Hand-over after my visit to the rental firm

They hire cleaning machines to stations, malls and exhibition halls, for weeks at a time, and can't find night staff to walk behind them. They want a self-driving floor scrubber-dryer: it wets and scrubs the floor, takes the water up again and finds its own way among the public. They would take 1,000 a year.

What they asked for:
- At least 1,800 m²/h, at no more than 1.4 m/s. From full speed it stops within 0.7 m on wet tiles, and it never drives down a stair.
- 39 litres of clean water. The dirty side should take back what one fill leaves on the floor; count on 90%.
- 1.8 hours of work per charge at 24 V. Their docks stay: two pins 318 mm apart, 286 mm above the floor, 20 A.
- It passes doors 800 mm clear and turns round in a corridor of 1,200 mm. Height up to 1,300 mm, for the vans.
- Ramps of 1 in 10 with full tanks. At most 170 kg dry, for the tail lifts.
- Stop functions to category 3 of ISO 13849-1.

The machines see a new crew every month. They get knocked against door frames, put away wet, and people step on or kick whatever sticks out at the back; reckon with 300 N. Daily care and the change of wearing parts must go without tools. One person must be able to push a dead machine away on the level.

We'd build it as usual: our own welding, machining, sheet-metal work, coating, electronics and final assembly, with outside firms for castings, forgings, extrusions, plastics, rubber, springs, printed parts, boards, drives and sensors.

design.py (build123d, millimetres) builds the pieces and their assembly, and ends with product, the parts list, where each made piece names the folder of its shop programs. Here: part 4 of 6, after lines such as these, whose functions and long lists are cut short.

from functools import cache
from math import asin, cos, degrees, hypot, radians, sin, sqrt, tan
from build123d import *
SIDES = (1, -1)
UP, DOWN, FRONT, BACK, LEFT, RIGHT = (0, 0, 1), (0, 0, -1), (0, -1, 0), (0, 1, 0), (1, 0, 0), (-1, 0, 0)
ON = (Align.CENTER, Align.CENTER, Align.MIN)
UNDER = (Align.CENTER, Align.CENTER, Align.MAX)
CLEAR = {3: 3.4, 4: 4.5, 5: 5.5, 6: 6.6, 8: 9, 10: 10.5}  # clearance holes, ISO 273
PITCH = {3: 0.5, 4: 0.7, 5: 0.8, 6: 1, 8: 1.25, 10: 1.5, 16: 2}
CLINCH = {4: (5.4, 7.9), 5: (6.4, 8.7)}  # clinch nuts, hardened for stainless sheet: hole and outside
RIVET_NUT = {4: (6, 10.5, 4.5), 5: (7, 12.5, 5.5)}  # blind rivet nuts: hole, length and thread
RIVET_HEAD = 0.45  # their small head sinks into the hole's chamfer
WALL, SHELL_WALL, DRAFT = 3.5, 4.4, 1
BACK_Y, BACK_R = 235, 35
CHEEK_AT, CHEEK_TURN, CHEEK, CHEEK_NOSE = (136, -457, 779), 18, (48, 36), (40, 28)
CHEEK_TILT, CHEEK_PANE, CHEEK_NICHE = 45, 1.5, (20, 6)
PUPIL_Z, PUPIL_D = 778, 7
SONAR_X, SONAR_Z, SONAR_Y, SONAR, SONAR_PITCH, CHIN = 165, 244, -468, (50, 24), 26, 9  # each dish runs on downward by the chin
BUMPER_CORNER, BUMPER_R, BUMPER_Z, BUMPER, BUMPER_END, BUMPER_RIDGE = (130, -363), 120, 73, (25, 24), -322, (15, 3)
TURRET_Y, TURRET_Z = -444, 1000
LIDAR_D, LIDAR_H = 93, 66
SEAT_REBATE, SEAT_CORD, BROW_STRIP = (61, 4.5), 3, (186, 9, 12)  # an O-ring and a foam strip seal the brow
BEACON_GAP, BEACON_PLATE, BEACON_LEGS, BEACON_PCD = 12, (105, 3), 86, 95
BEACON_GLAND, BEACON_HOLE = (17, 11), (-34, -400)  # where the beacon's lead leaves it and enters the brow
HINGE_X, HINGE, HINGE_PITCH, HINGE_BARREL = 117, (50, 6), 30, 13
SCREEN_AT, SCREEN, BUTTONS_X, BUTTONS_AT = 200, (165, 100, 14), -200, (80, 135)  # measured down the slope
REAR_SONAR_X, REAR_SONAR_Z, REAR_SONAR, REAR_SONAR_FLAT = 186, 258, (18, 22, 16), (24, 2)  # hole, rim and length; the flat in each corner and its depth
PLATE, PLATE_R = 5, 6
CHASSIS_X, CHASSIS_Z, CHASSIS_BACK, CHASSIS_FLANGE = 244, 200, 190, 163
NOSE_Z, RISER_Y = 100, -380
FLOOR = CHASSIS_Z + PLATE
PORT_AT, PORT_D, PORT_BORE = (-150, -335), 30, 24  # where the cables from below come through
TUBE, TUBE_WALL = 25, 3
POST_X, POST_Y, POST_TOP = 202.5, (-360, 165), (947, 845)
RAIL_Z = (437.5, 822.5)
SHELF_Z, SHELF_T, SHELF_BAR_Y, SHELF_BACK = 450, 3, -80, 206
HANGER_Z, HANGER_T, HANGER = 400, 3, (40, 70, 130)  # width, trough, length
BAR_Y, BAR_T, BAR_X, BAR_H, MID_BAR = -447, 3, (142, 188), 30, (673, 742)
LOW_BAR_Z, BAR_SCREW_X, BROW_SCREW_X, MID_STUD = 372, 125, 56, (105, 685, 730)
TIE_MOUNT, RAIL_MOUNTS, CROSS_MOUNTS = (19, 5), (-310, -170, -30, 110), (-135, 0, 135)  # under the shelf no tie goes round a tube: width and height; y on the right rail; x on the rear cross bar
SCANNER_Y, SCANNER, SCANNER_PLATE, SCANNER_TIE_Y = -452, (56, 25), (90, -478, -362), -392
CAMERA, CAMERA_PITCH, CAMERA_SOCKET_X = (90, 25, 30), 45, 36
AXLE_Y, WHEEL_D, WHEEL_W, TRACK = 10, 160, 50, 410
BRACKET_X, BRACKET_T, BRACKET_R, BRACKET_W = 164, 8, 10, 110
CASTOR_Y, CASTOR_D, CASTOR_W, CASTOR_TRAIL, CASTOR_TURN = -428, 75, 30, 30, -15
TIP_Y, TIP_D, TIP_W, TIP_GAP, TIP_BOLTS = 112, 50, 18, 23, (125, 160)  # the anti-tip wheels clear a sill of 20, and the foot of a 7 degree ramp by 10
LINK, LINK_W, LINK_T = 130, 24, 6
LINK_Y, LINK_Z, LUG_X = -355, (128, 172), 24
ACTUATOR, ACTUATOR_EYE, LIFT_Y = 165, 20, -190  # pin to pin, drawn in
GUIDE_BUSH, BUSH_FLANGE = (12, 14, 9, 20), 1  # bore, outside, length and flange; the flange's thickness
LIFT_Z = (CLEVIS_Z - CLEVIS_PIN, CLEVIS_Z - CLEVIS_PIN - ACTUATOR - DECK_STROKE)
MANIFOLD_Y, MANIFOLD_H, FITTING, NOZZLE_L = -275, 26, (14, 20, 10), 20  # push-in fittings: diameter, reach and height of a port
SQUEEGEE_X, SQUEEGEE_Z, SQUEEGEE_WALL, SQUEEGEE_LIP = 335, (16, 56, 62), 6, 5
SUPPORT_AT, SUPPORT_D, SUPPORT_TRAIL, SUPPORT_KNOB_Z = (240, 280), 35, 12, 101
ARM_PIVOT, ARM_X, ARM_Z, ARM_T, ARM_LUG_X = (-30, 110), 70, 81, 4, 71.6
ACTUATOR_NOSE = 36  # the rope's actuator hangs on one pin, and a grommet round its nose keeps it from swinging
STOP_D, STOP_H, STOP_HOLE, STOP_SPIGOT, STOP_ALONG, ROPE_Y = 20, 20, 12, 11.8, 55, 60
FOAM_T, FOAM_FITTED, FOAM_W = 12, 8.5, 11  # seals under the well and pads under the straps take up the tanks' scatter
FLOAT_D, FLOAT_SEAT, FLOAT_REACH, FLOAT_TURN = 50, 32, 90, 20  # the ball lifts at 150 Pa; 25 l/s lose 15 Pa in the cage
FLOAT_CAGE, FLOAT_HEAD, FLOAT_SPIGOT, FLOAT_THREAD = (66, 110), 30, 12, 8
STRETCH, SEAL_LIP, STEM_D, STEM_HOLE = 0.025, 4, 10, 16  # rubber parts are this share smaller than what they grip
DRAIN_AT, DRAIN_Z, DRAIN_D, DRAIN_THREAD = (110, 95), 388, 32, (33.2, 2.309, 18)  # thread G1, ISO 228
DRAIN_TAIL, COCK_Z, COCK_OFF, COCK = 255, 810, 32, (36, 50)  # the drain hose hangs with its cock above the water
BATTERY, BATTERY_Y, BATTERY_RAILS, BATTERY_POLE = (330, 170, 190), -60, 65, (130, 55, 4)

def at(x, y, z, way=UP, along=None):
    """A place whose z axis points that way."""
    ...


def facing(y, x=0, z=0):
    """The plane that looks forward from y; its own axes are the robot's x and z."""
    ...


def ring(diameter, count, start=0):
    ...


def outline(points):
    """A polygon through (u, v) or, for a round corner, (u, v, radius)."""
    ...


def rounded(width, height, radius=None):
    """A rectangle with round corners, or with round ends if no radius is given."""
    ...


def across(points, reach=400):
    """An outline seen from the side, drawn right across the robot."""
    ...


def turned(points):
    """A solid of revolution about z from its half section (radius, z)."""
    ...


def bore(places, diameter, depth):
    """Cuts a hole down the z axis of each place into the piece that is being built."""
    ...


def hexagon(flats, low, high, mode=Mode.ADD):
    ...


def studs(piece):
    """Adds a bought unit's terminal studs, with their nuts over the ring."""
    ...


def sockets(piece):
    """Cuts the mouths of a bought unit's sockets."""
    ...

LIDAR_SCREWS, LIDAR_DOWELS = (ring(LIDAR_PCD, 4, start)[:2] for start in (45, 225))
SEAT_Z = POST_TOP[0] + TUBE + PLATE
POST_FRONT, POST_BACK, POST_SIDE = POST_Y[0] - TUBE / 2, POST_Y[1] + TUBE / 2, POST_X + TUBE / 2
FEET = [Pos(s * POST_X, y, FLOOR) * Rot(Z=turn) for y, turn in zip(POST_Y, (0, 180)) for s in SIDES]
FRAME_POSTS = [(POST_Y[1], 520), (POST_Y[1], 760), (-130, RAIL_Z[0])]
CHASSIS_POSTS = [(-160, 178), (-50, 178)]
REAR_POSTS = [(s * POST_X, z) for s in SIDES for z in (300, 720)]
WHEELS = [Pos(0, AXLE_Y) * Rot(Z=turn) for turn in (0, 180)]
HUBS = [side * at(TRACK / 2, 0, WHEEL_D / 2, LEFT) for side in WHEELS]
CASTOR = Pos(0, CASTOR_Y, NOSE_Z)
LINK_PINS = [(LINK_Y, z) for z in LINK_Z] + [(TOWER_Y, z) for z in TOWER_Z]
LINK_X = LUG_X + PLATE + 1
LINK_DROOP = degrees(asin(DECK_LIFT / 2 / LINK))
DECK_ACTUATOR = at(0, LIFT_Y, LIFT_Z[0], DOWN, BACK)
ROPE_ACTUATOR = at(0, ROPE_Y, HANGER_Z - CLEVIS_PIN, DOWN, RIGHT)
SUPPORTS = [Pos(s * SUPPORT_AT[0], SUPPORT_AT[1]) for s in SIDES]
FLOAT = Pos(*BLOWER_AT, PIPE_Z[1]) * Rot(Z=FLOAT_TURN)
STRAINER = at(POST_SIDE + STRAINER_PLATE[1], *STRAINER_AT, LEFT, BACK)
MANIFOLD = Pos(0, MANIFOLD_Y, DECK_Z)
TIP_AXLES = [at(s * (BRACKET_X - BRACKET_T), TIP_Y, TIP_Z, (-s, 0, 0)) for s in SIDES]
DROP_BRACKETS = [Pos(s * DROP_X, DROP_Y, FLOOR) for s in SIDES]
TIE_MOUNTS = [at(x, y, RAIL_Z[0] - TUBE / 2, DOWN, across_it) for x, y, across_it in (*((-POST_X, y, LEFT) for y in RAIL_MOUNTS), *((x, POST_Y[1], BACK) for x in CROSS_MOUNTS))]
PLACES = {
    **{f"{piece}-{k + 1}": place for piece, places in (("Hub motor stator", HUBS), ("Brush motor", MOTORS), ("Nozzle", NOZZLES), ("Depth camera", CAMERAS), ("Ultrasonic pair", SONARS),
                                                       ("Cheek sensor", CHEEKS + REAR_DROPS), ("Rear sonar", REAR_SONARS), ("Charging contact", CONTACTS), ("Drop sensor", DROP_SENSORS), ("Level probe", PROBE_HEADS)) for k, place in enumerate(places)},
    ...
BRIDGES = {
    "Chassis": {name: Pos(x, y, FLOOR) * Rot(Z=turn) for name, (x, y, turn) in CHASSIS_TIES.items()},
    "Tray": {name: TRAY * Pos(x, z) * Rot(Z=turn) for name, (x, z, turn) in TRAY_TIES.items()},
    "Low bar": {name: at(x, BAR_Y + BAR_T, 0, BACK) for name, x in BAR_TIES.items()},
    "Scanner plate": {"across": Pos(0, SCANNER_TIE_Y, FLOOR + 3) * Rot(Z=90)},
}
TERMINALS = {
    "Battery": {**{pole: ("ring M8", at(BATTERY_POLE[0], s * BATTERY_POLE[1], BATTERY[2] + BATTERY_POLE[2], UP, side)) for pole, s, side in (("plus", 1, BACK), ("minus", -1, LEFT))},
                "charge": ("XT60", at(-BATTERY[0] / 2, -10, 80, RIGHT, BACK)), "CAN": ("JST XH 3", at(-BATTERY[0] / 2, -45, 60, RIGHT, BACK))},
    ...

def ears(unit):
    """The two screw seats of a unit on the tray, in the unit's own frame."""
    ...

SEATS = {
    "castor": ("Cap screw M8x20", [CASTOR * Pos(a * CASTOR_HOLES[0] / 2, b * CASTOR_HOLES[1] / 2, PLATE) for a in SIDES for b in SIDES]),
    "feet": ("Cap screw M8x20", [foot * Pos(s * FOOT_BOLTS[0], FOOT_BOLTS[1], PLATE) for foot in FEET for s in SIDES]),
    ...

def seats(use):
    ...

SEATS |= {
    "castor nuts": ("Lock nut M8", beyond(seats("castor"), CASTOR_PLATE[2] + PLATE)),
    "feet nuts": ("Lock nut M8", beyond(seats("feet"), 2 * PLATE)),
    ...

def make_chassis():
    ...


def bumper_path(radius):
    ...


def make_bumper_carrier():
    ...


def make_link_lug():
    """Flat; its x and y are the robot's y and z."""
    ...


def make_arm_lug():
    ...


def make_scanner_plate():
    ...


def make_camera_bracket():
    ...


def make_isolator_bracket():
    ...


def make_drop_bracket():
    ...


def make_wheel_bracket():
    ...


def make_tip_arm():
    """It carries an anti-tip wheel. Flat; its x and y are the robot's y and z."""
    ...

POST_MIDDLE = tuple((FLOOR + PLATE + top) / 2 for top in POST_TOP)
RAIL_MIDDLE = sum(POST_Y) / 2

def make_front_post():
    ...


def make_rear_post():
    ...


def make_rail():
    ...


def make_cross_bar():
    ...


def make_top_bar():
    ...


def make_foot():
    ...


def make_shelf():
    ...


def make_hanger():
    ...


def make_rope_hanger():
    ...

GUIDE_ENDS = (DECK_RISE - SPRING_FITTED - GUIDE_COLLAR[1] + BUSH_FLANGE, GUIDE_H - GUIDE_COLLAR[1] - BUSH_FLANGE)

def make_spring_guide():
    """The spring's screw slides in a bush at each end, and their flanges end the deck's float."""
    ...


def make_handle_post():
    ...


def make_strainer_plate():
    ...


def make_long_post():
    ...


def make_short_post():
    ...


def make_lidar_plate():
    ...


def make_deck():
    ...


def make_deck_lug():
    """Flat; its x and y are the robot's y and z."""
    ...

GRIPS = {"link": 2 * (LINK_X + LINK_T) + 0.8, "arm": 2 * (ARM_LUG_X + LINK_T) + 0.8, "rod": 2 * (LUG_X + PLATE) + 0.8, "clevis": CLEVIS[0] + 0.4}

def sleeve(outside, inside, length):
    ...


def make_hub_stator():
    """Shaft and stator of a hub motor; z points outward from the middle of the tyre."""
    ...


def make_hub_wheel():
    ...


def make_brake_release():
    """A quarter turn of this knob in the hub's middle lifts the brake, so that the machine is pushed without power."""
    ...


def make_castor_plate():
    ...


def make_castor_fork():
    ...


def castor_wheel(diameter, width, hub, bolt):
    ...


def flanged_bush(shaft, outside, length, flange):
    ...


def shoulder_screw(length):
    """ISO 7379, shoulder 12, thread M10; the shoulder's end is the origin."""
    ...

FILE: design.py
def make_manifold():
    diameter, reach, height = FITTING
    with BuildPart() as manifold:
        extrude(Rot(Z=90) * rounded(40, 12), 4)
        Box(2 * reach, diameter + 2, height + diameter / 2, align=ON)
        Cylinder(diameter / 2, MANIFOLD_H, align=ON)
        bore([at(reach, 0, height, LEFT)], 6, 2 * reach)
        bore([Pos(0, 0, MANIFOLD_H)], 5, MANIFOLD_H - height)
        bore([MANIFOLD.inverse() * seat for seat in seats("manifold")], CLEAR[4], 4)
    return manifold.part


# ---------------------------------------------------------------- bought: supply, controls and sensors
def make_battery():
    length, width, height = BATTERY
    with BuildPart() as battery:
        extrude([Pos(0, s * BATTERY_RAILS) * rounded(length + 40, 30, 6) for s in SIDES], 3)
        extrude(Plane.XY.offset(3) * rounded(length, width, 6), height - 3)
        with Locations(*(TERMINALS["Battery"][pole][1] for pole in ("plus", "minus"))):
            Cylinder(10, BATTERY_POLE[2], align=UNDER)
        studs("Battery")
        sockets("Battery")
        bore([Pos(0, -BATTERY_Y, -FLOOR) * seat for seat in seats("battery")], CLEAR[5], 3)
    return battery.part


def make_fuse_holder():
    with BuildPart() as holder:
        extrude(rounded(110, 30, 5), 4)
        extrude(rounded(78, 30, 3), 20)
        extrude(rounded(26, 18, 2), 30)
        studs("Main fuse")
        bore([Pos(s * 48, 0, 4) for s in SIDES], CLEAR[5], 4)
    return holder.part


def make_isolator():
    with BuildPart() as isolator:
        extrude(Plane.XY.offset(-3) * rounded(68, 68, 8), -36)
        add(turned([(0, -3), (22, -3), (22, 16, 2), (0, 16)]))
        extrude(rounded(42, 12), 32)
        studs("Isolator")
        bore([Pos(s * 26, s * 26, -3) for s in SIDES], 5, 10)
    return isolator.part


def terminal_cap(size):
    """A rubber cap that grips a stud's tip and covers its nut, with a hood over the cable lug along x."""
    grip, skirt, nut = size / 2 * (1 - STRETCH), size, 0.8 * size + 1.5
    with BuildPart() as cap:
        add(turned([(skirt, 2), (skirt + 1.5, 2), (skirt + 1.5, 14), (0, 14), (0, 12.5), (grip, 12.5), (grip, nut), (skirt, nut)]))
        extrude(Pos(1.5 * size, 0, 14) * rounded(3 * size, 2 * size, 2), -1.5)
        with Locations((1.25 * size, 0, 0)):
            Box(size, 1.3 * size, 10, align=ON, mode=Mode.SUBTRACT)
    return cap.part


def tray_unit(unit):
    """Adds the case of a unit on the tray, with its two ears."""
    _, _, width, height, depth = unit
    extrude(rounded(width, height, 3), depth)
    extrude([seat * rounded(14, 14, 2) for seat in ears(unit)], -3)
    bore(ears(unit), CLEAR[4], 3)


def finned_unit(piece, unit):
    _, _, width, height, depth = unit
    with BuildPart() as case:
        tray_unit(unit)
        with Locations((0, 12, depth)), GridLocations(10, 0, width // 10 - 1, 1):
            Box(6, height - 24, 6, align=UNDER, mode=Mode.SUBTRACT)
        sockets(piece)
    return case.part


def studded_unit(piece, unit):
    with BuildPart() as case:
        tray_unit(unit)
        studs(piece)
        sockets(piece)
    return case.part


def make_camera():
    length, height, depth = CAMERA
    with BuildPart() as camera:
        extrude(rounded(length, height), depth)
        bore([Pos(x, 0, depth) for x in (-26, -8, 10, 26)], 10, 1)
        bore([at(s * CAMERA_PITCH / 2, 0, 0, DOWN) for s in SIDES], 3, 6)
        sockets("Depth camera")
    return camera.part


def make_face_camera():
    with BuildPart() as camera:
        extrude(rounded(18, 18, 2), -14)
        Cylinder(PUPIL_D / 2 - 0.3, 3, align=ON)
    return camera.part


def make_scanner():
    """The 2D lidar hangs head down from z = 0."""
    width, height = SCANNER
    with BuildPart() as scanner:
        extrude(rounded(width, width, 6), -height)
        add(turned([(0, -height), (27, -height), (21, -60, 3), (0, -60)]))
        bore([Pos(s * 22, -20) for s in SIDES], 3, 6)
    return scanner.part


def make_lidar():
    radius = LIDAR_D / 2
    with BuildPart() as lidar:
        add(turned([(0, 0), (radius, 0), (radius - 1, LIDAR_H - 4), (radius, LIDAR_H - 4), (radius, LIDAR_H), (0, LIDAR_H)]))
        bore([spot * Rot(X=180) for spot in LIDAR_SCREWS], 4, 9)
        bore([spot * Rot(X=180) for spot in LIDAR_DOWELS], 4.05, 6)
        bore([spot * Pos(0, 0, LIDAR_H) for spot in ring(BEACON_LEGS, 4, 45)], 3, 7)
    return lidar.part


def make_beacon_base():
    with BuildPart() as base:
        add(turned([(0, 0), (51, 0), (51, 5, 0.5), (44, 5), (44, 10), (41.5, 24), (41.5, 36), (38, 36), (38, 29), (0, 29)]))
        with Locations((0, 0, 14)), PolarLocations(43, 28):  # the sounder's slots
            Box(8, 4.5, 6, mode=Mode.SUBTRACT)
        with Locations(BEACON_GLAND):
            Cylinder(16, BEACON_GAP + 2, align=UNDER)
        bore([spot * Pos(0, 0, 5) for spot in ring(BEACON_PCD, 3, -90)], CLEAR[3], 5)
    return base.part


def make_beacon_lens():
    with BuildPart() as lens:
        add(turned([(0, 30), (38, 30), (38, 36), (41.5, 36), (40, 62, 12), (14, 68, 40), (0, 68)]))
    return lens.part


def make_sonar_pair():
    width, height = SONAR
    with BuildPart() as sonar:
        extrude(Plane.XY.offset(-WALL) * rounded(width - 0.4, height - 0.4), WALL + 2)
        extrude(Plane.XY.offset(-WALL) * rounded(width - 2, height + 8, 4), -14)
        sockets("Ultrasonic pair")
    return sonar.part


def make_sonar_horn():
    with BuildPart() as horn:
        add(turned([(6.5, 2), (10, 2), (10, 6, 1), (7.5, 6)]))
    return horn.part


def make_cheek_sensor():
    """Its two lenses look down from the roof of a niche, behind a dark window."""
    (width, deep), face = CHEEK_NICHE, Pos(0, 0, -CHEEK_PANE)
    top = deep / tan(radians(CHEEK_TILT))
    with BuildPart() as sensor:
        extrude(Plane.XY.offset(-WALL) * rounded(*CHEEK_NOSE), WALL - CHEEK_PANE)
        extrude(Plane.XY.offset(-WALL) * rounded(CHEEK[0] + 2, CHEEK[1] + 2), -12)
        add(face * across([(1.5 * top, 0), (top / 2, -deep), (-1.5 * top, 0)], width / 2), mode=Mode.SUBTRACT)
        bore([face * Pos(s * 4.5, top, -deep / 2) * Rot(X=CHEEK_TILT) for s in SIDES], 6, 1)
        sockets("Cheek sensor")
    return sensor.part


def make_cheek_window():
    with BuildPart() as pane:
        extrude(rounded(*CHEEK_NOSE), -CHEEK_PANE)
    return pane.part


def make_rear_sonar():
    """It snaps into the rear cover from outside."""
    hole, rim, length = REAR_SONAR
    with BuildPart() as sonar:
        add(turned([(0, 1), (7, 1), (7, 1.5), (rim / 2 - 1, 1.5), (rim / 2, 0), (hole / 2, 0), (hole / 2, -WALL), (hole / 2 + 0.3, -WALL - 0.3), (hole / 2 - 0.5, -WALL - 4), (hole / 2 - 0.5, -length), (0, -length)]))
        sockets("Rear sonar")
    return sonar.part


def make_drop_sensor():
    with BuildPart() as sensor:
        extrude(rounded(42, 14, 3), 4)
        extrude(rounded(20, 34, 2), 14)
        bore([at(s * 4.5, 17, 8, BACK) for s in SIDES], 6, 1)
        bore([Pos(s * 16, 0, 4) for s in SIDES], CLEAR[4], 4)
        sockets("Drop sensor")
    return sensor.part


def make_bumper():
    (depth, height), (ridge, step) = BUMPER, BUMPER_RIDGE
    (x, y), *_ = line = bumper_path(BUMPER_R)
    with BuildPart() as bumper:
        with BuildLine() as path:
            FilletPolyline(*((*point, BUMPER_Z) for point in line), radius=BUMPER_R)
        sweep(facing(y, x, BUMPER_Z) * outline([(0, 0), (-depth, 0, 10), (-depth, height - step, 9), (-ridge, height - step), (-ridge, height, 2), (0, height)]), path.wire())
    return bumper.part


def make_screen():
    width, length, depth = SCREEN
    with BuildPart() as screen:
        extrude(rounded(width + 16, length + 16, 6), 3)
        extrude(rounded(width, length, 3), -depth)
        extrude(Plane.XY.offset(3) * rounded(width - 10, length - 13, 1), -0.4, mode=Mode.SUBTRACT)
        sockets("Touchscreen")
    return screen.part


def button_body(piece, collar):
    depth = -TERMINALS[piece]["plug"][1].position.Z
    with BuildPart() as body:
        add(turned([(0, -depth), (10, -depth), (10, -14), (11, -14), (11, 0), (14.75, 0), (14.75, collar, 1), (8, collar), (8, collar + 1), (0, collar + 1)]))
        sockets(piece)
    return body.part


def make_stop_head():
    with BuildPart() as head:
        add(turned([(0, 12), (8, 12), (8, 20), (20, 22), (20, 36, 6), (0, 39)]))
    return head.part


def hinge_leaf(fixed):
    """The pin lies along x; the fixed leaf lies at +y and carries the pin and a nose that stops the other leaf at 90 degrees."""
    size, thickness = HINGE
    radius, way = HINGE_BARREL / 2, 1 if fixed else -1
    with BuildPart() as leaf:
        with Locations((0, way * (size / 2 + radius + 0.2) / 2)):
            Box(size, size / 2 - radius - 0.2, thickness, align=ON)
        for x, length in [(s * 17.5, 15) for s in SIDES] if fixed else [(0, 19.9)]:
            with Locations(at(x, 0, radius, LEFT)):
                Cylinder(radius, length)
            with Locations((x, way * 4)):
                Box(length, 8, thickness, align=ON)
        with Locations(at(0, 0, radius, LEFT)):
            Cylinder(3, size - 2, mode=Mode.ADD if fixed else Mode.SUBTRACT)
        if fixed:
            extrude(Plane.YZ * outline([(radius + 1, 1), (radius + 12, 1), (radius + 6, 22), (thickness - radius, 22), (thickness - radius, 15), (radius + 1, 15)]), 8, both=True)
        with Locations(*((s * HINGE_PITCH / 2, way * HINGE_PITCH / 2, thickness) for s in SIDES)):
            CounterSinkHole(2.65, 5.6, thickness, 90)
    return leaf.part


def make_corner_buffer():
    with BuildPart() as buffer:
        add(turned([(0, -5), (16, -5), (14, 18, 9), (0, 18)]))
        with Locations(at(0, 0, -BACK_R, LEFT)):
            Cylinder(BACK_R, 40, mode=Mode.SUBTRACT)
    return buffer.part


def grommet(inside, hole, sheet):
    """The sheet's outer face is z = 0."""
    inner, outer = inside / 2, hole / 2
    with BuildPart() as rubber:
        add(turned([(inner, 2), (outer + 2.5, 2), (outer + 2.5, 0), (outer, 0), (outer, -sheet), (outer + 0.7, -sheet), (outer - 0.5, -sheet - 2), (inner, -sheet - 2)]))
    return rubber.part


def make_tie_mount():
    """The tie passes under its bridge along x."""
    width, height = TIE_MOUNT
    with BuildPart() as mount:
        extrude(rounded(width, width, 2), 1.5)
        Box(4, 10, height, align=ON)
        with Locations((0, 0, 1.5)):
            Box(4, 6, 2, align=ON, mode=Mode.SUBTRACT)
    return mount.part


def make_seat_ring():
    with BuildPart() as seal:
        Torus((SEAT_REBATE[0] + SEAT_CORD) / 2 - 0.2, SEAT_CORD / 2, align=ON)
    return seal.part


def make_ball_stud():
    with BuildPart() as stud:
        add(turned([(0, -10), (2, -10), (3.7, -7), (3.7, -5), (3, -4), (3, 2), (2.1, 2), (2.1, 12), (1, 14), (0, 14)]))
        hexagon(10, 2, 4)
    return stud.part


# ---------------------------------------------------------------- bought: standard fasteners
STANDARDS = {"Cap screw": "ISO4762", "Button screw": "ISO7380", "Countersunk screw": "ISO10642", "Tapping screw": "TAPPING", "Nut": "ISO4032", "Rivet nut": "blind rivet nut",
             "Lock nut": "ISO7040", "Insert": "INSERT", "Clinch nut": "CLINCH", "Standoff": "STANDOFF", "Large washer": "large washer ISO7093", "Thumb screw": "knurled thumb screw DIN653",
             "Thick washer": "hardened washer DIN6340", "Hexagon standoff": "hexagon standoff, male and female,", "Washer": "ISO7089", "Brass nut": "ISO4032", "Spring washer": "conical spring washer DIN6796"}
CAP_HEADS = {4: (7, 3), 8: (13, 6), 10: (16, 8)}  # diameter, key
BUTTON_HEADS = {3: (5.7, 2), 4: (7.6, 2.5), 5: (9.5, 3), 6: (10.5, 4), 8: (14, 5)}
NUTS = {"Nut M8": (13, 6.8, 6.8), "Brass nut M8": (13, 6.8, 6.8), "Lock nut M5": (8, 4.7, 6.2), "Lock nut M6": (10, 5.2, 7), "Lock nut M8": (13, 6.8, 9.2),  # across flats, hexagon, height
        "Lock nut M16": (24, 14.8, 19.6)}
WASHERS = {"Large washer M5": (15, 5.3, 1), "Large washer M8": (24, 8.4, 2), "Large washer M10": (30, 10.5, 2.5),  # outside, hole, thickness
           "Thick washer M8": (23, 8.4, 4), "Spring washer M8": (18, 8.4, 2), "Washer M16": (30, 17, 3)}


@cache
def make_fastener(name):
    kind, _, size = name.rpartition(" ")
    d, length = (*map(float, size.lstrip("M").split("x")), 0)[:2]
    shank = [(d / 2, 0), (d / 2, 0.12 * d - length), (0.38 * d, -length), (0, -length)]
    with BuildPart() as part:
        if kind == "Cap screw":
            head, key = CAP_HEADS[d]
            add(turned([(0, d), (0.45 * head, d), (head / 2, 0.9 * d), (head / 2, 0), *shank]))
            hexagon(key, 0.45 * d, d, Mode.SUBTRACT)
        elif kind == "Button screw":
            head, key = BUTTON_HEADS[d]
            add(turned([(0, 0.55 * d), (0.22 * head, 0.55 * d), (0.42 * head, 0.3 * d), (head / 2, 0.08 * d), (head / 2, 0), *shank]))
            hexagon(key, 0.2 * d, d, Mode.SUBTRACT)
        elif kind == "Countersunk screw":
            add(turned([(0, 0), (1.12 * d, 0), (d / 2, -0.62 * d), *shank[1:]]))
            hexagon(BUTTON_HEADS[d][1], -d / 2, 0, Mode.SUBTRACT)
        elif kind == "Tapping screw":
            add(turned([(0, 3.4), (2.6, 3.4), (4, 2), (4, 0), (d / 2, 0), (d / 2, 3.4 - length), (0.4, -length), (0, -length)]))
            with Locations((0, 0, 3.4)), PolarLocations(0, 2, 0, 180):
                Box(4.4, 1, 4, mode=Mode.SUBTRACT)
        elif kind == "Thumb screw":
            add(turned([(0, 4), (10, 4, 0.5), (10, 0, 0.5), *shank]))
        elif kind == "Hexagon standoff":
            hexagon(5.5, 0, length)
            Cylinder(d / 2, 6, align=UNDER)
            bore([Pos(0, 0, length)], d, 7)
        elif kind == "Standoff":
            add(sleeve(4.2, d, length))
        elif kind == "Insert":
            add(sleeve(d + 1, d, length).moved(Pos(0, 0, -length)))
        elif name in WASHERS:
            add(sleeve(*WASHERS[name]))
        elif kind == "Rivet nut":
            hole, length, tapped = RIVET_NUT[d]
            add(turned([(d / 2 + 0.3, 0), (hole / 2 + RIVET_HEAD, 0), (hole / 2, -RIVET_HEAD), (hole / 2, -length), (d / 2, -length), (d / 2, tapped - length), (d / 2 + 0.3, tapped - length)]))
        elif kind == "Clinch nut":
            neck, rim = (size / 2 for size in CLINCH[d])
            add(turned([(d / 2, -0.9), (neck, -0.9), (neck, 0), (rim, 0), (rim, 2), (d / 2, 2)]))
        else:
            flats, body, height = NUTS[name]
            hexagon(flats, 0, body)
            Cylinder(0.44 * flats, height, align=ON)
            bore([Pos(0, 0, height)], d, height)
    return part.part


# ---------------------------------------------------------------- names and places of copies
def fasteners(name):
    return [seat * make_fastener(name) for piece, places in SEATS.values() if piece == name for seat in places]


def named(*uses):
    """The copies that belong to these sets of fasteners."""
    count, names = {}, {}
    for use, (piece, places) in SEATS.items():
        names[use] = [f"{piece}-{count.get(piece, 0) + k + 1}" for k in range(len(places))]
        count[piece] = count.get(piece, 0) + len(places)
    return [name for use in uses for name in names[use]]


def copies(piece, last, first=1):
    return [f"{piece}-{k}" for k in range(first, last + 1)]


def each(part, places):
    return [place * part for place in places]


def grooves(pins, kind):
    return [pin * Rot(X=turn) * Pos(0, 0, GRIPS[kind] / 2) for pin in pins for turn in (0, 180)]


def upright(x, thickness):
    """The two places of a flat piece, drawn in y and z, whose inner face stands at x on either side."""
    return [Plane.YZ.offset(offset).location for offset in (x, -x - thickness)]


def way(place, local=UP):
    return tuple(round(v, 6) for v in (place * Pos(local)).position - place.position)


def spot(place, *local):
    return tuple(round(v, 3) for v in (place * Pos(*local or (0, 0, 0))).position)


def put(names, side=None, travel=40, *further):
    """A step of the order; further moves lead on outward from the first."""
    route = {"path": [[travel * v for v in side], *further]} if further else {"from": side, "travel": travel} if side else {}
    return {"put": [names] if isinstance(names, str) else names, **route}


def fit(*uses, travel=20, only=slice(None), further=()):
    """The steps that put these sets of fasteners in, each along its own axis; further moves are mirrored for the right side."""
    steps = {}
    for use in uses:
        for name, seat in list(zip(named(use), seats(use)))[only]:
            steps.setdefault((use, way(seat), -1 if further and seat.position.X < 0 else 1), []).append(name)
    return [put(names, side, travel, *((s * x, y, z) for x, y, z in further)) for (_, side, s), names in steps.items()]


def group(name, *steps):
    return {"group": name, "steps": list(steps)}


def thread(male, d, start, end, pitch=None):
    return {"male": male, "d": d, "pitch": pitch or PITCH[d], "from": start, "to": end}


def tapped(d, places, start, end):
    return [thread(False, d, spot(place, 0, 0, start), spot(place, 0, 0, end)) for place in places]


def bought(name, material, finish, grams, *threads):
    return {"bought": name, "material": material, "finish": finish, "grams": grams, **({"threads": threads} if threads else {})}


def standard(name):
    kind, _, size = name.rpartition(" ")
    title = f"{STANDARDS[kind]} {size}"
    if kind == "Rivet nut":
        _, length, tapped_length = RIVET_NUT[d := int(size[1:])]
        return bought(f"{title}, reduced head, sheet 0.5-3, steel", "zinc steel", "zinc steel", d / 3, *tapped(d, [Pos()], tapped_length - length, -length))
    if kind == "Large washer":
        return bought(title, "stainless steel", "stainless steel", {"M5": 1.2, "M8": 6, "M10": 12}[size])
    return {"Insert": {"bought": title},
            "Thick washer": bought(title, "steel", "zinc steel", 11),
            "Spring washer": bought(title, "stainless steel", "stainless steel", 3),
            "Brass nut": {"bought": title, "material": "brass", "finish": "brass"},
            "Thumb screw": bought(title, "stainless steel", "stainless steel", 11, thread(True, 5, (0, 0, 0), (0, 0, -12))),
            "Hexagon standoff": bought(title, "brass", "blackened steel", 2, thread(True, 3, (0, 0, 0), (0, 0, -6)), thread(False, 3, (0, 0, 12), (0, 0, 5)))}.get(kind, {"bought": title, "finish": "stainless steel"})


def hinge(name, on, moves, point, axis, **more):
    return {"name": name, "type": "hinge", "on": on, "moves": moves, "at": point, "axis": axis, **more}


def slide(name, on, moves, point, axis, **more):
    return {**hinge(name, on, moves, point, axis, **more), "type": "slide"}


def joined(how, first, *others):
    return [[other, first, how] for other in others]


def paired(how, firsts, seconds):
    return [[a, b, how] for a, b in zip(firsts, seconds, strict=True)]


# ---------------------------------------------------------------- wiring: each board's plugs, with their place and their nets from pin 1
COMMANDS = ["RUN_BLOWER", "RUN_BRUSH_R", "ROPE_IN", "ROPE_OUT", "DECK_IN", "DECK_OUT", "RUN_PUMP", "RUN_VALVE", "RUN_BRUSH_L"]
AMPS = {"main": 68, "charge": 20, "logic": 4, "phase": 12.5, "brake": 0.4, "wheels": 25, "blower": 14.6, "brush": 10.4, "pump": 1.3, "valve": 0.25, "actuator": 1.5, "computer": 3.2, "relay": 0.45, "scanner": 0.13, "coil": 0.17, "beacon": 0.08, "eye": 0.03, "sensor": 0.05}
CURRENTS = ["BLOWER_AMPS", "BRUSH_R_AMPS", "BRUSH_L_AMPS"]
STOP_LOOPS = ["STOP_A1", "STOP_A2", "STOP_B1", "STOP_B2"]
DRIVE_LIMITS = ["FAST_1", "FAST_2", "FORWARD_1", "FORWARD_2"]  # the safety relay allows more than a creep, and driving forward
REAR_SENSORS = [f"{sensor}_{hand}" for hand in "LR" for sensor in ("BACK", "CORNER", "REAR_DROP")]
EDGE_ROW = 38  # the rows of plugs stand this far from a board's middle
POWER_PLUGS = {
    "J1": ((90, 34), ["+24V"]),
    "J2": ((112, -32), ["GND"]),
    "J3": ((-40, EDGE_ROW), ["GND", "WHEELS_P"]),
    **{f"J{k}": ((x, -EDGE_ROW), [f"{name}_N", f"{name}_P"]) for k, (x, name) in enumerate(((-108, "BLOWER"), (-82, "BRUSH_R"), (84, "BRUSH_L"), (16, "PUMP"), (42, "VALVE")), 4)},
    "J9": ((-48, -EDGE_ROW), ["ROPE_A", "ROPE_B"]),
    "J10": ((-22, -EDGE_ROW), ["DECK_A", "DECK_B"]),
    "J11": ((38, EDGE_ROW), [*COMMANDS, "BUS_SENSE", *CURRENTS, "GND"]),
}
CONTROL_PLUGS = {
    "J1": ((76, -EDGE_ROW), ["LOGIC", "GND"]),
    "J2": ((60, -EDGE_ROW), ["SAFE_1", "COIL", "MIRROR", "RESET_IN"]),
    "J3": ((29, -EDGE_ROW), POWER_PLUGS["J11"][1]),
    "J4": ((-16, -EDGE_ROW), ["CAN_H", "CAN_L", "GND", "SAFE_1", "SAFE_2", *DRIVE_LIMITS]),
    "J5": ((-60, -EDGE_ROW), [*(net for sensor in ("SONAR_L", "SONAR_R", "DROP_L", "DROP_R") for net in ("+5V", "GND", sensor)), "EDGE_1", "EDGE_2"]),
    "J6": ((70, EDGE_ROW), ["+5V", "GND", "CHEEK_L", "+24V", "EYES"]),
    "J7": ((38, EDGE_ROW), ["COMPUTER", "GND", "CAN_H", "CAN_L"]),
    "J8": ((-40, EDGE_ROW), ["+24V", "BEACON"]),
    "J9": ((-66, EDGE_ROW), ["+5V", "GND", "CHEEK_R", "+24V", "EYES"]),
    "J10": ((-84, 0), ["+5V", "GND", "CLEAN_LEVEL", "+5V", "GND", "DIRTY_LEVEL", *STOP_LOOPS, "RESET_OUT", "MIRROR"]),
    "J11": ((85, 0), ["+24V", "GND", "SAFE_1", "SAFE_2", *STOP_LOOPS, "EDGE_1", "EDGE_2", "RESET_OUT", "RESET_IN", "STOPPED", "BUMPED", "RELEASE_L", "RELEASE_R", *DRIVE_LIMITS]),
    "J12": ((-35, -EDGE_ROW), ["CAN_H", "CAN_L", "GND"]),
    "J13": ((-70, -24), ["RELEASE_L", "RELEASE_LINK", "RELEASE_LINK", "RELEASE_R"]),
    **{reference: ((x, 0), [net for sensor in sensors for net in ("+5V", "GND", sensor)]) for reference, x, sensors in (("J14", -58, REAR_SENSORS[:3]), ("J15", -71, REAR_SENSORS[3:]))},
}
EYE_PLUG = ["+24V", "EYES"]

ENCODER_CORES = {"5V": "red", "0V": "black", "A": "white", "B": "brown", "HALL_U": "yellow", "HALL_V": "green", "HALL_W": "blue", "NTC": "grey", "BRAKE_P": "pink", "BRAKE_N": "violet"}
RELEASE_CONTACTS = [(hand, pin) for hand in ("left", "right") for pin in (14, 15)]  # the last two wires of each hub motor's lead
MAIN_WIRE = "16 mm2 silicone"


def power(reference):
    return {"board": "Power board-1", "ref": reference, "keyed": "by its label and the reach of its lead"}


def board_stud(reference, out):
    return {"board": "Power board-1", "ref": reference, "by": "ring M5", "out": out, "row": FRONT}


def control(reference):
    return {**power(reference), "board": "Control board-1"}


def terminal(copy, name=None, **more):
    """A harness's end on a bought unit; a unit with only one needs no name."""
    table = TERMINALS[copy.rpartition("-")[0]]
    kind, local = table[name or next(iter(table))]
    place = PLACES[copy] * local
    out, row = (LEFT, UP) if kind.startswith("ring") else (UP, LEFT)
    return {"on": copy, "by": kind, "at": spot(place), "out": way(place, out), "row": way(place, row), **more}


def ties(piece, height, *names):
    """Cable ties at a piece's bridges; the bundle's middle lies that high over its face."""
    places = {name: PLACES[f"{piece}-1"] * BRIDGES[piece][name] for name in names}
    return {name: {"tie": f"{piece}-1", "at": spot(place, 0, 0, height), "along": way(place, BACK)} for name, place in places.items()}


def post_ties(side, off, **heights):
    return {name: {"tie": f"Front post-{SIDES.index(side) + 1}", "at": (side * (POST_SIDE + off), POST_Y[0], z), "along": UP} for name, z in heights.items()}


def rail_ties(side, off, **stations):
    return {name: {"tie": f"Rail-{SIDES.index(side) + 3}", "at": (side * (POST_SIDE + off), y, RAIL_Z[1]), "along": BACK} for name, y in stations.items()}


def wires(nets, first, second, size, colours, amps, skip=0):
    """Wires pin to pin; at the first end they begin after skip pins."""
    return [[nets[skip + k], f"{first}.{skip + k + 1}", f"{second}.{k + 1}", f"{size} {colour}", AMPS[amps]] for k, colour in enumerate(colours.split())]


def motor_wires(reference, second, size, amps):
    return wires(POWER_PLUGS[reference][1], reference, second, f"{size} silicone", "black red", amps)


def signal_wires(reference, second, colours="red black white", skip=0, amps="sensor"):
    return wires(CONTROL_PLUGS[reference][1], reference, second, "AWG24", colours, amps, skip)


def usb(first, second, diameter=4):
    return {"kind": "USB cable", "d": diameter, "from": first, "to": second, "amps": 0.7}


def harness(name, after, ends, holds, runs, wires=(), cables=(), cover=None, covered=1):
    """It is laid after a set of fasteners; so many of its first runs have the cover."""
    runs = [{"via": run, "cover": cover} if cover and k < covered else run for k, run in enumerate(runs)]
    return {"name": name, "after": named(after)[-1], "ends": ends, "holds": holds, "runs": runs, "wires": wires, "cables": cables}


def main_link(name, after, first, second, net, *way_between):
    return harness(name, after, {"a": first, "b": second}, {}, [["a", *way_between, "b"]], wires([net], "a", "b", MAIN_WIRE, "red", "main"))


def hose(name, after, first, second, *way_between):
    return harness(name, after, {"a": first, "b": second}, {}, [["a", *way_between, "b"]], cables=[{"kind": "PU hose 8x5", "d": 8, "from": "a", "to": "b"}])


# In a run, a number is the free length to the next tie or end, and a point is where the fitter leads it
HARNESSES = [
    main_link("Battery to fuse", "isolator", terminal("Battery-1", "plus"), terminal("Main fuse-1", "in"), "PACK", 245, (140, 55, 340), (140, 90, 255)),
    main_link("Fuse to isolator", "isolator", terminal("Main fuse-1", "out"), terminal("Isolator-1", "in"), "FUSED", 120, (45, 168, 255)),
    main_link("Contactor to board", "bars", terminal("Contactor-1", "out"), board_stud("J1", UP), "+24V", 64),
    harness("Main feed", "bars",
            {"isolator": terminal("Isolator-1", "out"), "minus": terminal("Battery-1", "minus"), "contactor": terminal("Contactor-1", "in"), "J2": board_stud("J2", LEFT)},
            ties("Chassis", 4.5, "left rear", "left middle") | ties("Chassis", 7, "left front") | ties("Tray", 7, "left low", "left high"),
            [["isolator", 215, (150, 150, 320), (195, 120, 250), "left rear", 150, "left middle", 150, "left front", 310, (180, -305, 260), (156, -385, 340), "left low", 120, "left high", 105, "contactor"],
             ["minus", 275, (195, -130, 340), (205, -165, 240), "left front"], ["left low", 68, "J2"]],
            [["BATTERY", "isolator.1", "contactor.1", f"{MAIN_WIRE} red", AMPS["main"]], ["GND", "minus.1", "J2.1", f"{MAIN_WIRE} black", AMPS["main"]]]),
    harness("Logic tap", "bars", {"a": terminal("Contactor-1", "tap"), "b": terminal("Logic fuse-1", "in")}, {}, [["a", 68, "b"]], wires(["BATTERY"], "a", "b", "AWG14 silicone", "red", "logic")),
    harness("Logic feed", "bars", {"fuse": terminal("Logic fuse-1", "out"), "J2": board_stud("J2", UP), "J1": control("J1")}, ties("Tray", 2, "logic"),
            [["J2", 135, "logic", 170, (136, -400, 618), (102, -432, 648), "J1"], ["fuse", 65, "J1"]], [["LOGIC", "fuse.1", "J1.1", "AWG16 silicone red", AMPS["logic"]], ["GND", "J2.1", "J1.2", "AWG16 silicone black", AMPS["logic"]]]),
    harness("Drive supply", "bars", {"J3": power("J3"), "drive": terminal("Wheel drive-1", "supply")}, {}, [["J3", 95, (-40, -460, 545), "drive"]], motor_wires("J3", "drive", "AWG12", "wheels")),
    harness("Wheel motors", "bars",
            {"left": terminal("Hub motor stator-1"), "right": terminal("Hub motor stator-2"), "J13": control("J13"),
             **{f"{hand} {use}": terminal("Wheel drive-1", f"{hand} {use}", keyed="by a coloured sleeve") for hand in ("left", "right") for use in ("phases", "encoder")}},
            ties("Chassis", -PLATE - 5.5, "axle left", "axle middle") | ties("Chassis", -PLATE - 7.5, "axle right", "under rear", "under front") | ties("Tray", 7.5, "right low", "right high"),
            [["left", 220, (108, -25, 115), (100, -80, 172), "axle left", 100, "axle middle", 100, "axle right", 130, (-182, -120, 192), "under rear", 60, "under front", 340, (-170, -300, 170), (*PORT_AT, FLOOR), (-152, -370, 300), "right low", 120, "right high"],
             ["right", 215, (-102, -12, 108), (-98, -72, 168), "axle right"],
             ["right high", 70, "right phases"], ["right high", 90, "left phases"], ["right high", 110, "right encoder"], ["right high", 135, (-158, -404, 585), (-145, -403, 612), "left encoder"],
             {"via": ["right high", 230, (-150, -425, 590), (-105, -432, 672), "J13"], "cover": "sleeve"}],
            [wire for hand in ("left", "right") for wire in wires([f"{hand.upper()}_{phase}" for phase in "UVW"], hand, f"{hand} phases", "AWG16 silicone", "yellow green blue", "phase")]
            + [[net, f"J13.{k + 1}", f"{hand}.{pin}", "AWG24 orange", AMPS["sensor"]] for k, (net, (hand, pin)) in enumerate(zip(CONTROL_PLUGS["J13"][1], RELEASE_CONTACTS))],
            [{"kind": "10x0.14 screened cable", "d": 5.6, "from": hand, "to": f"{hand} encoder",
              "cores": [[f"{hand.upper()}_{net}", str(k + 4), str(k + 1), colour, AMPS["brake" if "BRAKE" in net else "sensor"]] for k, (net, colour) in enumerate(ENCODER_CORES.items())]} for hand in ("left", "right")], cover="braid", covered=2),
    harness("Rear loom", "fascia",
            {"J4": power("J4"), "J9": power("J9"), "fan": terminal("Blower-1"), "actuator": terminal("Rope actuator body-1"), "charge": terminal("Battery-1", "charge"), "plus": terminal("Charging contact-1"), "minus": terminal("Charging contact-2")},
            ties("Low bar", 3.5, "blower", "rope") | ties("Scanner plate", 3, "across") | ties("Chassis", 6.5, "fore", "right front", "right middle") | ties("Chassis", 4, "right rear", "aft"),
            [["fore", 160, (-170, -292, 212), "right front", 83, "right middle"], ["J4", 85, "blower", 225, (-95, -400, 260), "fore"], ["J9", 90, "rope", 235, (-70, -400, 260), "fore"],
             ["plus", 240, (140, -445, 315), (80, -395, 240), "across", 140, "fore"], ["minus", 220, (-145, -445, 315), (-100, -380, 235), "fore"],
             ["right middle", 130, (-210, -85, 255), "charge"], ["right middle", 85, "right rear", 210, (-200, 70, 255), "fan"], ["right rear", 160, (-180, 36, 215), "aft", 290, (-70, 33, 290), (10, 32, 370), "actuator"]],
            [*motor_wires("J4", "fan", "AWG14", "blower"), *motor_wires("J9", "actuator", "AWG20", "actuator"),
             ["CHARGE_N", "minus.1", "charge.1", "AWG12 silicone black", AMPS["charge"]], ["CHARGE_P", "plus.1", "charge.2", "AWG12 silicone red", AMPS["charge"]]], cover="braid"),
    harness("Left brush", "bars", {"J6": power("J6"), "motor": terminal("Brush motor-1")}, ties("Low bar", 3, "left brush"),
            [["left brush", 355, (98, -395, 325), (110, -250, 360), "motor"], ["J6", 85, "left brush"]],  # its leads are crossed, so both brushes sweep inward at the front
            [["BRUSH_L_N", "J6.1", "motor.2", "AWG16 silicone red", AMPS["brush"]], ["BRUSH_L_P", "J6.2", "motor.1", "AWG16 silicone black", AMPS["brush"]]], cover="braid"),
    harness("Right brush", "bars", {"J5": power("J5"), "motor": terminal("Brush motor-2")}, ties("Low bar", 3, "right brush"),
            [["right brush", 320, (-85, -395, 325), (-108, -292, 360), "motor"], ["J5", 85, "right brush"]], motor_wires("J5", "motor", "AWG16", "brush"), cover="braid"),
    harness("Deck lift", "bars", {"J10": power("J10"), "actuator": terminal("Actuator body-1")}, ties("Low bar", 2.5, "deck"),
            [["deck", 275, (-25, -405, 335), (-22, -270, 360), "actuator"], ["J10", 90, "deck"]], motor_wires("J10", "actuator", "AWG20", "actuator"), cover="braid"),
    harness("Pump and valve", "bars", {"J7": power("J7"), "J8": power("J8"), "pump": terminal("Pump-1"), "valve": terminal("Water valve-1")}, ties("Low bar", 3, "water"),
            [["J7", 90, "water", 180, (0, -380, 310), "pump"], ["J8", 90, "water", 170, (22, -380, 300), "valve"]], motor_wires("J7", "pump", "AWG20", "pump") + motor_wires("J8", "valve", "AWG20", "valve")),
    hose("Tank hose", "straps", terminal("Outlet elbow-1"), terminal("Strainer-1", "inlet"), 275, (200, -200, 408), (235, -120, 404)),
    hose("Feed hose", "straps", terminal("Strainer-1", "outlet"), terminal("Pump-1", "inlet"), 400, (232, -170, 385), (165, -295, 360)),
    hose("Deck hose", "straps", terminal("Water valve-1", "outlet"), terminal("Manifold-1", "inlet"), 405, (42, -302, 378), (0, MANIFOLD_Y, 250)),
    *(hose(f"{hand} nozzle hose", "pump", terminal("Manifold-1", hand), terminal(f"Nozzle-{k}"), length) for hand, k, length in (("Left", 1, 79), ("Right", 2, 90))),

    harness("Board link", "bars", {"J3": control("J3"), "J11": power("J11")}, ties("Tray", 3.5, "link"), [["J3", 110, (36, -425, 655), "link", 105, (40, -425, 540), "J11"]],
            signal_wires("J3", "J11", "brown red orange yellow green blue violet grey white pink brown yellow green black")),
    harness("Contactor coil", "bars", {"J2": control("J2"), "coil": terminal("Contactor-1", "coil")}, {}, [["J2", 75, "coil"]], signal_wires("J2", "coil", "red blue green white", amps="coil")),
    harness("Drive bus", "bars", {"J4": control("J4"), "drive": terminal("Wheel drive-1", "CAN")}, {}, [["J4", 55, "drive"]], signal_wires("J4", "drive", "yellow green black orange violet brown grey blue white"), cover="twisted"),
    harness("Safety link", "bars", {"J11": control("J11"), "relay": terminal("Safety relay-1", "plug")}, {}, [["J11", 70, "relay"]],
            signal_wires("J11", "relay", "red black orange violet brown brown grey grey yellow yellow green white blue pink orange orange brown grey blue white", amps="relay")),
    harness("Computer supply", "bars", {"J7": control("J7"), "computer": terminal("Computer-1", "supply")}, {}, [["J7", 47, "computer"]],
            [*wires(CONTROL_PLUGS["J7"][1], "J7", "computer", "AWG20 silicone", "red black", "computer"),
             *([net, f"J7.{pin}", f"computer.{pin}", f"AWG22 {colour}", AMPS["sensor"]] for net, pin, colour in (("CAN_H", 3, "yellow"), ("CAN_L", 4, "green")))], cover="twisted"),

    harness("Lower sensors", "fascia",
            {"J5": {**control("J5"), "fitted_in_place": True}, "left sonar": terminal("Ultrasonic pair-1"), "right sonar": terminal("Ultrasonic pair-2"), "left drop": terminal("Drop sensor-1"), "right drop": terminal("Drop sensor-2"), "edge": terminal("Bumper-1"),
             "J12": {**control("J12"), "fitted_in_place": True}, "pack": terminal("Battery-1", "CAN")},
            post_ties(-1, 4, low=335, middle=470, high=600) | ties("Tray", 4, "sensors") | ties("Chassis", 2.5, "under rear", "under front")
            | {name: {"tie": "Low bar-1", "at": (x, BAR_Y - 2, LOW_BAR_Z), "along": LEFT} for name, x in (("bar left", 58), ("bar right", -64))},
            [["bar left", 130, "bar right", 255, (-105, -452, 345), (-150, -425, 318), (-205, -385, 290), "low", 140, "middle", 135, "high", 140, (-195, -390, 645), "sensors"], ["sensors", 100, (-85, -425, 662), "J5"],
             ["left sonar", 210, (140, -425, 290), "bar left"], ["right sonar", 165, (-205, -400, 260), "low"],
             ["left drop", 230, (135, -385, 245), (110, -425, 320), "bar left"], ["right drop", 170, (-180, -385, 240), (-215, -382, 280), "low"],
             ["edge", 350, (-232, -350, 125), (-185, -348, 155), (PORT_AT[0] - 4, PORT_AT[1] - 7, FLOOR), (-165, -350, 240), (-200, -385, 265), "low"],
             ["pack", 135, (-208, -135, 240), "under rear", 62, "under front", 195, (-200, -305, 245), (-222, -350, 280), "low"], ["sensors", 135, (-70, -432, 655), "J12"]],
            [*(wire for k, sensor in enumerate(("left sonar", "right sonar", "left drop", "right drop")) for wire in signal_wires("J5", sensor, skip=3 * k)), *signal_wires("J5", "edge", "brown black", 12)],
            [{"kind": "3x0.14 screened cable", "d": 3.6, "from": "J12", "to": "pack",
              "cores": [[net, str(k + 1), str(k + 1), colour, AMPS["sensor"]] for k, (net, colour) in enumerate(zip(CONTROL_PLUGS["J12"][1], ("yellow", "green", "black")))]}], cover="braid"),
    harness("Rear sensors", "bars",
            {"J14": control("J14"), "J15": control("J15"),
             **{f"{hand} {use}": terminal(f"{piece}-{first + k}", keyed="by a coloured sleeve") for k, hand in enumerate(("left", "right")) for use, piece, first in (("back", "Rear sonar", 1), ("corner", "Rear sonar", 3), ("drop", "Cheek sensor", 3))}},
            ties("Tray", 4.5, "rear") | {name: {"tie": "Front post-2", "at": (-POST_X, POST_FRONT - 4.5, z), "along": UP} for name, z in (("post high", 580), ("post low", 485))}
            | {f"mount {k + 1}": {"tie": f"Tie mount-{k + 1}", "at": spot(mount, 0, 0, TIE_MOUNT[1] + 4), "along": way(mount, BACK)} for k, mount in enumerate(TIE_MOUNTS)}
            | {f"{hand} post": {"tie": f"Rear post-{k}", "at": (s * (POST_X - TUBE / 2 - 3), POST_Y[1], 345), "along": UP} for hand, k, s in (("left", 1, 1), ("right", 2, -1))},
            [["rear", 160, (-180, -398, 665), (-200, -380, 615), "post high", 98, "post low", 158, (-192, -379, 435), (-183, -362, 405), (-198, -330, 414), "mount 1", 143, "mount 2", 143, "mount 3", 143, "mount 4"],
             ["mount 4", 100, (-178, 150, 414), "mount 5", 138, "mount 6", 138, "mount 7", 105, "left post"], ["mount 4", 110, (-186, 145, 400), "right post"],
             ["J14", 115, (-90, -434, 703), "rear"], ["J15", 100, (-95, -428, 700), "rear"],
             *([f"{hand} post", length, way_between, f"{hand} {use}"] for hand, s in zip(("left", "right"), SIDES)
               for use, length, way_between in (("back", 140, (s * 174, 178, 280)), ("corner", 150, (s * 185, 190, 280)), ("drop", 170, (s * 184, 198, 335))))],
            [wire for plug, hand in (("J14", "left"), ("J15", "right")) for k, use in enumerate(("back", "corner", "drop")) for wire in signal_wires(plug, f"{hand} {use}", skip=3 * k)], cover="braid", covered=3),
    *(harness(f"{hand} face", "face", {plug: control(plug), "cheek": terminal(f"Cheek sensor-{k}"), "eye": {"board": f"Eye board-{k}", "ref": "J1"}}, {},
              [[plug, 90, "cheek"], [plug, 165, (s * 90, -435, 820), "eye"]], signal_wires(plug, "cheek") + signal_wires(plug, "eye", "orange blue", 3, "eye")) for hand, plug, k, s in (("Left", "J6", 1, 1), ("Right", "J9", 2, -1))),
    harness("Beacon", "beacon", {"J8": control("J8"), "lamp": terminal("Beacon base-1")}, ties("Tray", 2, "beacon"),
            [["J8", 155, (-60, -425, 775), (-95, -400, 810), "beacon", 275, (-50, -400, 950), (*BEACON_HOLE, TURRET_Z), (-28, -394, 1055), "lamp"]], signal_wires("J8", "lamp", "red black", amps="beacon"), cover="sleeve"),
    harness("Roof loom", "bars",
            {"J10": control("J10"), "clean": terminal("Level probe-1"), "dirty": terminal("Level probe-2"), "stop": terminal("Stop button-1"), "reset": terminal("Reset button-1")},
            ties("Tray", 3, "top") | rail_ties(-1, 3, front=-330, middle=-190, rear=-50),
            [["top", 135, (-205, -388, 812), "front", 145, "middle", 145, "rear"], ["J10", 115, (-100, -425, 745), "top"],
             ["front", 190, (-220, -275, 890), "clean"], ["rear", 150, (-220, -15, 880), "dirty"], ["rear", 195, (-220, 55, 840), "stop"], ["rear", 185, (-222, 25, 855), "reset"]],
            [*signal_wires("J10", "clean"), *signal_wires("J10", "dirty", skip=3), *signal_wires("J10", "stop", "orange violet grey black", 6, "coil"), *signal_wires("J10", "reset", "green black", 10)], cover="braid"),

    harness("Scanner and low camera", "bars",
            {"camera": terminal("Depth camera-3"), "scanner": terminal("Scanner-1", "USB"), "field": terminal("Scanner-1", "field"), "relay": terminal("Safety relay-1", "field"),
             "port 1": terminal("Computer-1", "scanner"), "port 2": terminal("Computer-1", "low camera")},
            post_ties(1, 4, low=335, second=480, third=625, high=770),
            [["camera", 260, (75, -385, 268), (190, -392, 275), "low", 150, "second", 150, "third", 150, "high", 190, (190, -400, 832), "port 2"], ["scanner", 290, (100, -425, 215), (200, -395, 260), "low"], ["high", 170, (190, -400, 815), "port 1"],
             {"via": ["field", 300, (100, -436, 222), (205, -402, 262), "low"], "cover": "sleeve"}, ["third", 195, (205, -385, 662), (165, -425, 668), "relay"]],
            wires(["+24V", "GND", "FIELD_1", "FIELD_2"], "relay", "field", "AWG24", "red black yellow white", "scanner"), [usb("camera", "port 2"), usb("scanner", "port 1", 3)]),
    harness("Middle camera", "bars", {"a": terminal("Depth camera-2", exit=UP), "b": terminal("Computer-1", "middle camera")}, {}, [["a", 85, "b"]], cables=[usb("a", "b")]),
    harness("Top camera", "bars", {"a": terminal("Depth camera-1"), "b": terminal("Computer-1", "top camera")}, {}, [["a", 160, (70, -398, 938), (124, -404, 912), "b"]], cables=[usb("a", "b")]),
    harness("Face camera", "face", {"a": terminal("Face camera-1"), "b": terminal("Computer-1", "face camera")}, {}, [["a", 85, (-9, -445, 750), "b"]], cables=[usb("a", "b", 3)]),
    harness("Lidar", "lidar", {"a": terminal("Lidar-1"), "b": terminal("Computer-1", "lidar")}, {}, [["a", 86, "b"]], cables=[{"kind": "Cat6", "d": 5, "from": "a", "to": "b", "amps": 0.2}]),
    harness("Screen", "bars", {"a": terminal("Touchscreen-1"), "b": terminal("Computer-1", "screen")}, rail_ties(1, 2.5, front=-330, second=-205, third=-80, rear=40),
            [["b", 195, (205, -392, 858), "front", 130, "second", 130, "third", 125, "rear", 225, (208, 100, 895), "a"]], cables=[usb("a", "b")]),
]

if __name__ == "__main__":
    links = [Plane.YZ.offset(x).location * Pos(LINK_Y, z) * Rot(Z=-LINK_DROOP) for z in LINK_Z for x in (LINK_X, -LINK_X - LINK_T)]
    link_pins = [at(0, y, z, LEFT) for y, z in LINK_PINS]
    arm_pin, rod_pin = at(0, *ARM_PIVOT, LEFT), at(0, LIFT_Y, LIFT_Z[1], LEFT)
    clevis_pins = [at(*DECK_ACTUATOR.position, LEFT), at(*ROPE_ACTUATOR.position, FRONT, UP)]
    castor_turned = CASTOR * Rot(Z=CASTOR_TURN)
    castor_axle = castor_turned * at(-CASTOR_TRAIL, 0, CASTOR_D / 2 - NOSE_Z, FRONT)
    support_axles = [support * at(0, SUPPORT_TRAIL, SUPPORT_D / 2, LEFT) for support in SUPPORTS]
    float_place = FLOAT * Pos(0, -FLOAT_REACH, FLOAT_D / 2 - FLOAT_CAGE[1])
    releases = [hub * Pos(0, 0, WHEEL_W / 2 + 1) for hub in HUBS]
    cock = Pos(DRAIN_AT[0], BACK_Y + COCK_OFF, COCK_Z)
    squeezed = Pos(0, 0, FOAM_FITTED - FOAM_T)  # foam is drawn at its free thickness, into the tank that it presses on
    capped = {8: [("Battery", "plus"), ("Battery", "minus"), *((unit, stud) for unit in ("Main fuse", "Isolator") for stud in ("in", "out"))], 6: [("Contactor", "in"), ("Contactor", "out")]}
    caps = {size: [PLACES[f"{unit}-1"] * TERMINALS[unit][stud][1] for unit, stud in poles] for size, poles in capped.items()}
    yoke_z = SQUEEGEE_Z[2]
    spring_z = yoke_z + PLATE + 7

    assembly = Compound(children=[
        Location() * make_chassis(),  # Chassis-1
        Location() * make_bumper_carrier(),  # Bumper carrier-1
        *each(make_link_lug(), upright(LUG_X, PLATE)),  # Link lug
        *each(make_arm_lug(), upright(ARM_LUG_X, LINK_T)),  # Arm lug
        Location() * make_scanner_plate(),  # Scanner plate-1
        Location() * make_camera_bracket(),  # Camera bracket-1
        Location() * make_isolator_bracket(),  # Isolator bracket-1
        *each(make_drop_bracket(), DROP_BRACKETS),  # Drop bracket
        *each(make_short_post(), [at(s * CHASSIS_X, y, z, (s, 0, 0)) for s in SIDES for y, z in CHASSIS_POSTS]),  # Short post
        Pos(*PORT_AT, FLOOR) * grommet(PORT_BORE, PORT_D, PLATE),  # Cable grommet-1
        Pos(0, ROPE_Y, FLOOR) * grommet(ACTUATOR_NOSE, ACTUATOR_NOSE + 6, PLATE),  # Actuator grommet-1
        Location() * make_bumper(),  # Bumper-1
        *each(make_wheel_bracket(), WHEELS),  # Wheel bracket
        *each(make_hub_stator(), HUBS),  # Hub motor stator
        *each(make_hub_wheel(), HUBS),  # Hub motor wheel
        *each(make_brake_release(), releases),  # Brake release
        *each(make_tip_arm(), upright(BRACKET_X - BRACKET_T, BRACKET_T)),  # Tip arm
        *each(shoulder_screw(TIP_W + 2), TIP_AXLES),  # Tip axle
        *each(castor_wheel(TIP_D, TIP_W, TIP_W + 1.6, 12), [axle * Pos(0, 0, TIP_W / 2 + 1) for axle in TIP_AXLES]),  # Tip wheel
        CASTOR * make_castor_plate(),  # Castor plate-1
        castor_turned * make_castor_fork(),  # Castor fork-1
        castor_axle * castor_wheel(CASTOR_D, CASTOR_W, CASTOR_W + 5.6, 8),  # Castor wheel-1

        *each(make_foot(), FEET),  # Foot
        *each(make_front_post(), [at(s * POST_X, POST_Y[0], POST_MIDDLE[0], FRONT, UP) for s in SIDES]),  # Front post
        *each(make_rear_post(), [at(s * POST_X, POST_Y[1], POST_MIDDLE[1], BACK, UP) for s in SIDES]),  # Rear post
        *each(make_rail(), [at(s * POST_X, RAIL_MIDDLE, z, UP, BACK) for z in RAIL_Z for s in SIDES]),  # Rail
        *each(make_cross_bar(), [at(0, y, z, FRONT) for y, z in ((POST_Y[0], RAIL_Z[0]), (POST_Y[0], RAIL_Z[1]), (POST_Y[1], RAIL_Z[0]), (SHELF_BAR_Y, RAIL_Z[0]))]),  # Cross bar
        *each(make_top_bar(), [Pos(0, y, top + TUBE / 2) for y, top in zip(POST_Y, POST_TOP)]),  # Top bar
        Location() * make_shelf(),  # Shelf-1
        Pos(0, LIFT_Y, HANGER_Z) * make_hanger(),  # Hanger-1
        Pos(0, ROPE_Y, HANGER_Z) * make_rope_hanger(),  # Rope hanger-1
        Pos(0, LIFT_Y, HANGER_Z) * make_spring_guide(),  # Spring guide-1
        *each(flanged_bush(*GUIDE_BUSH), [at(0, LIFT_Y, HANGER_Z + z, side) for z, side in zip(GUIDE_ENDS, (DOWN, UP))]),  # Guide bush
        Pos(0, TURRET_Y, SEAT_Z) * make_lidar_plate(),  # Lidar plate-1
        *each(make_long_post(), [at(s * POST_SIDE, y, z, (s, 0, 0)) for s in SIDES for y, z in FRAME_POSTS] + [at(x, POST_BACK, z, BACK) for x, z in REAR_POSTS]),  # Long post
        *each(make_handle_post(), [at(seat.position.X, POST_BACK, seat.position.Z, BACK) for seat in seats("handle")]),  # Handle post
        STRAINER * make_strainer_plate(),  # Strainer plate-1
        *each(make_tie_mount(), TIE_MOUNTS),  # Tie mount

        Location() * make_deck(),  # Deck-1
        *each(make_deck_lug(), upright(LUG_X, PLATE)),  # Deck lug
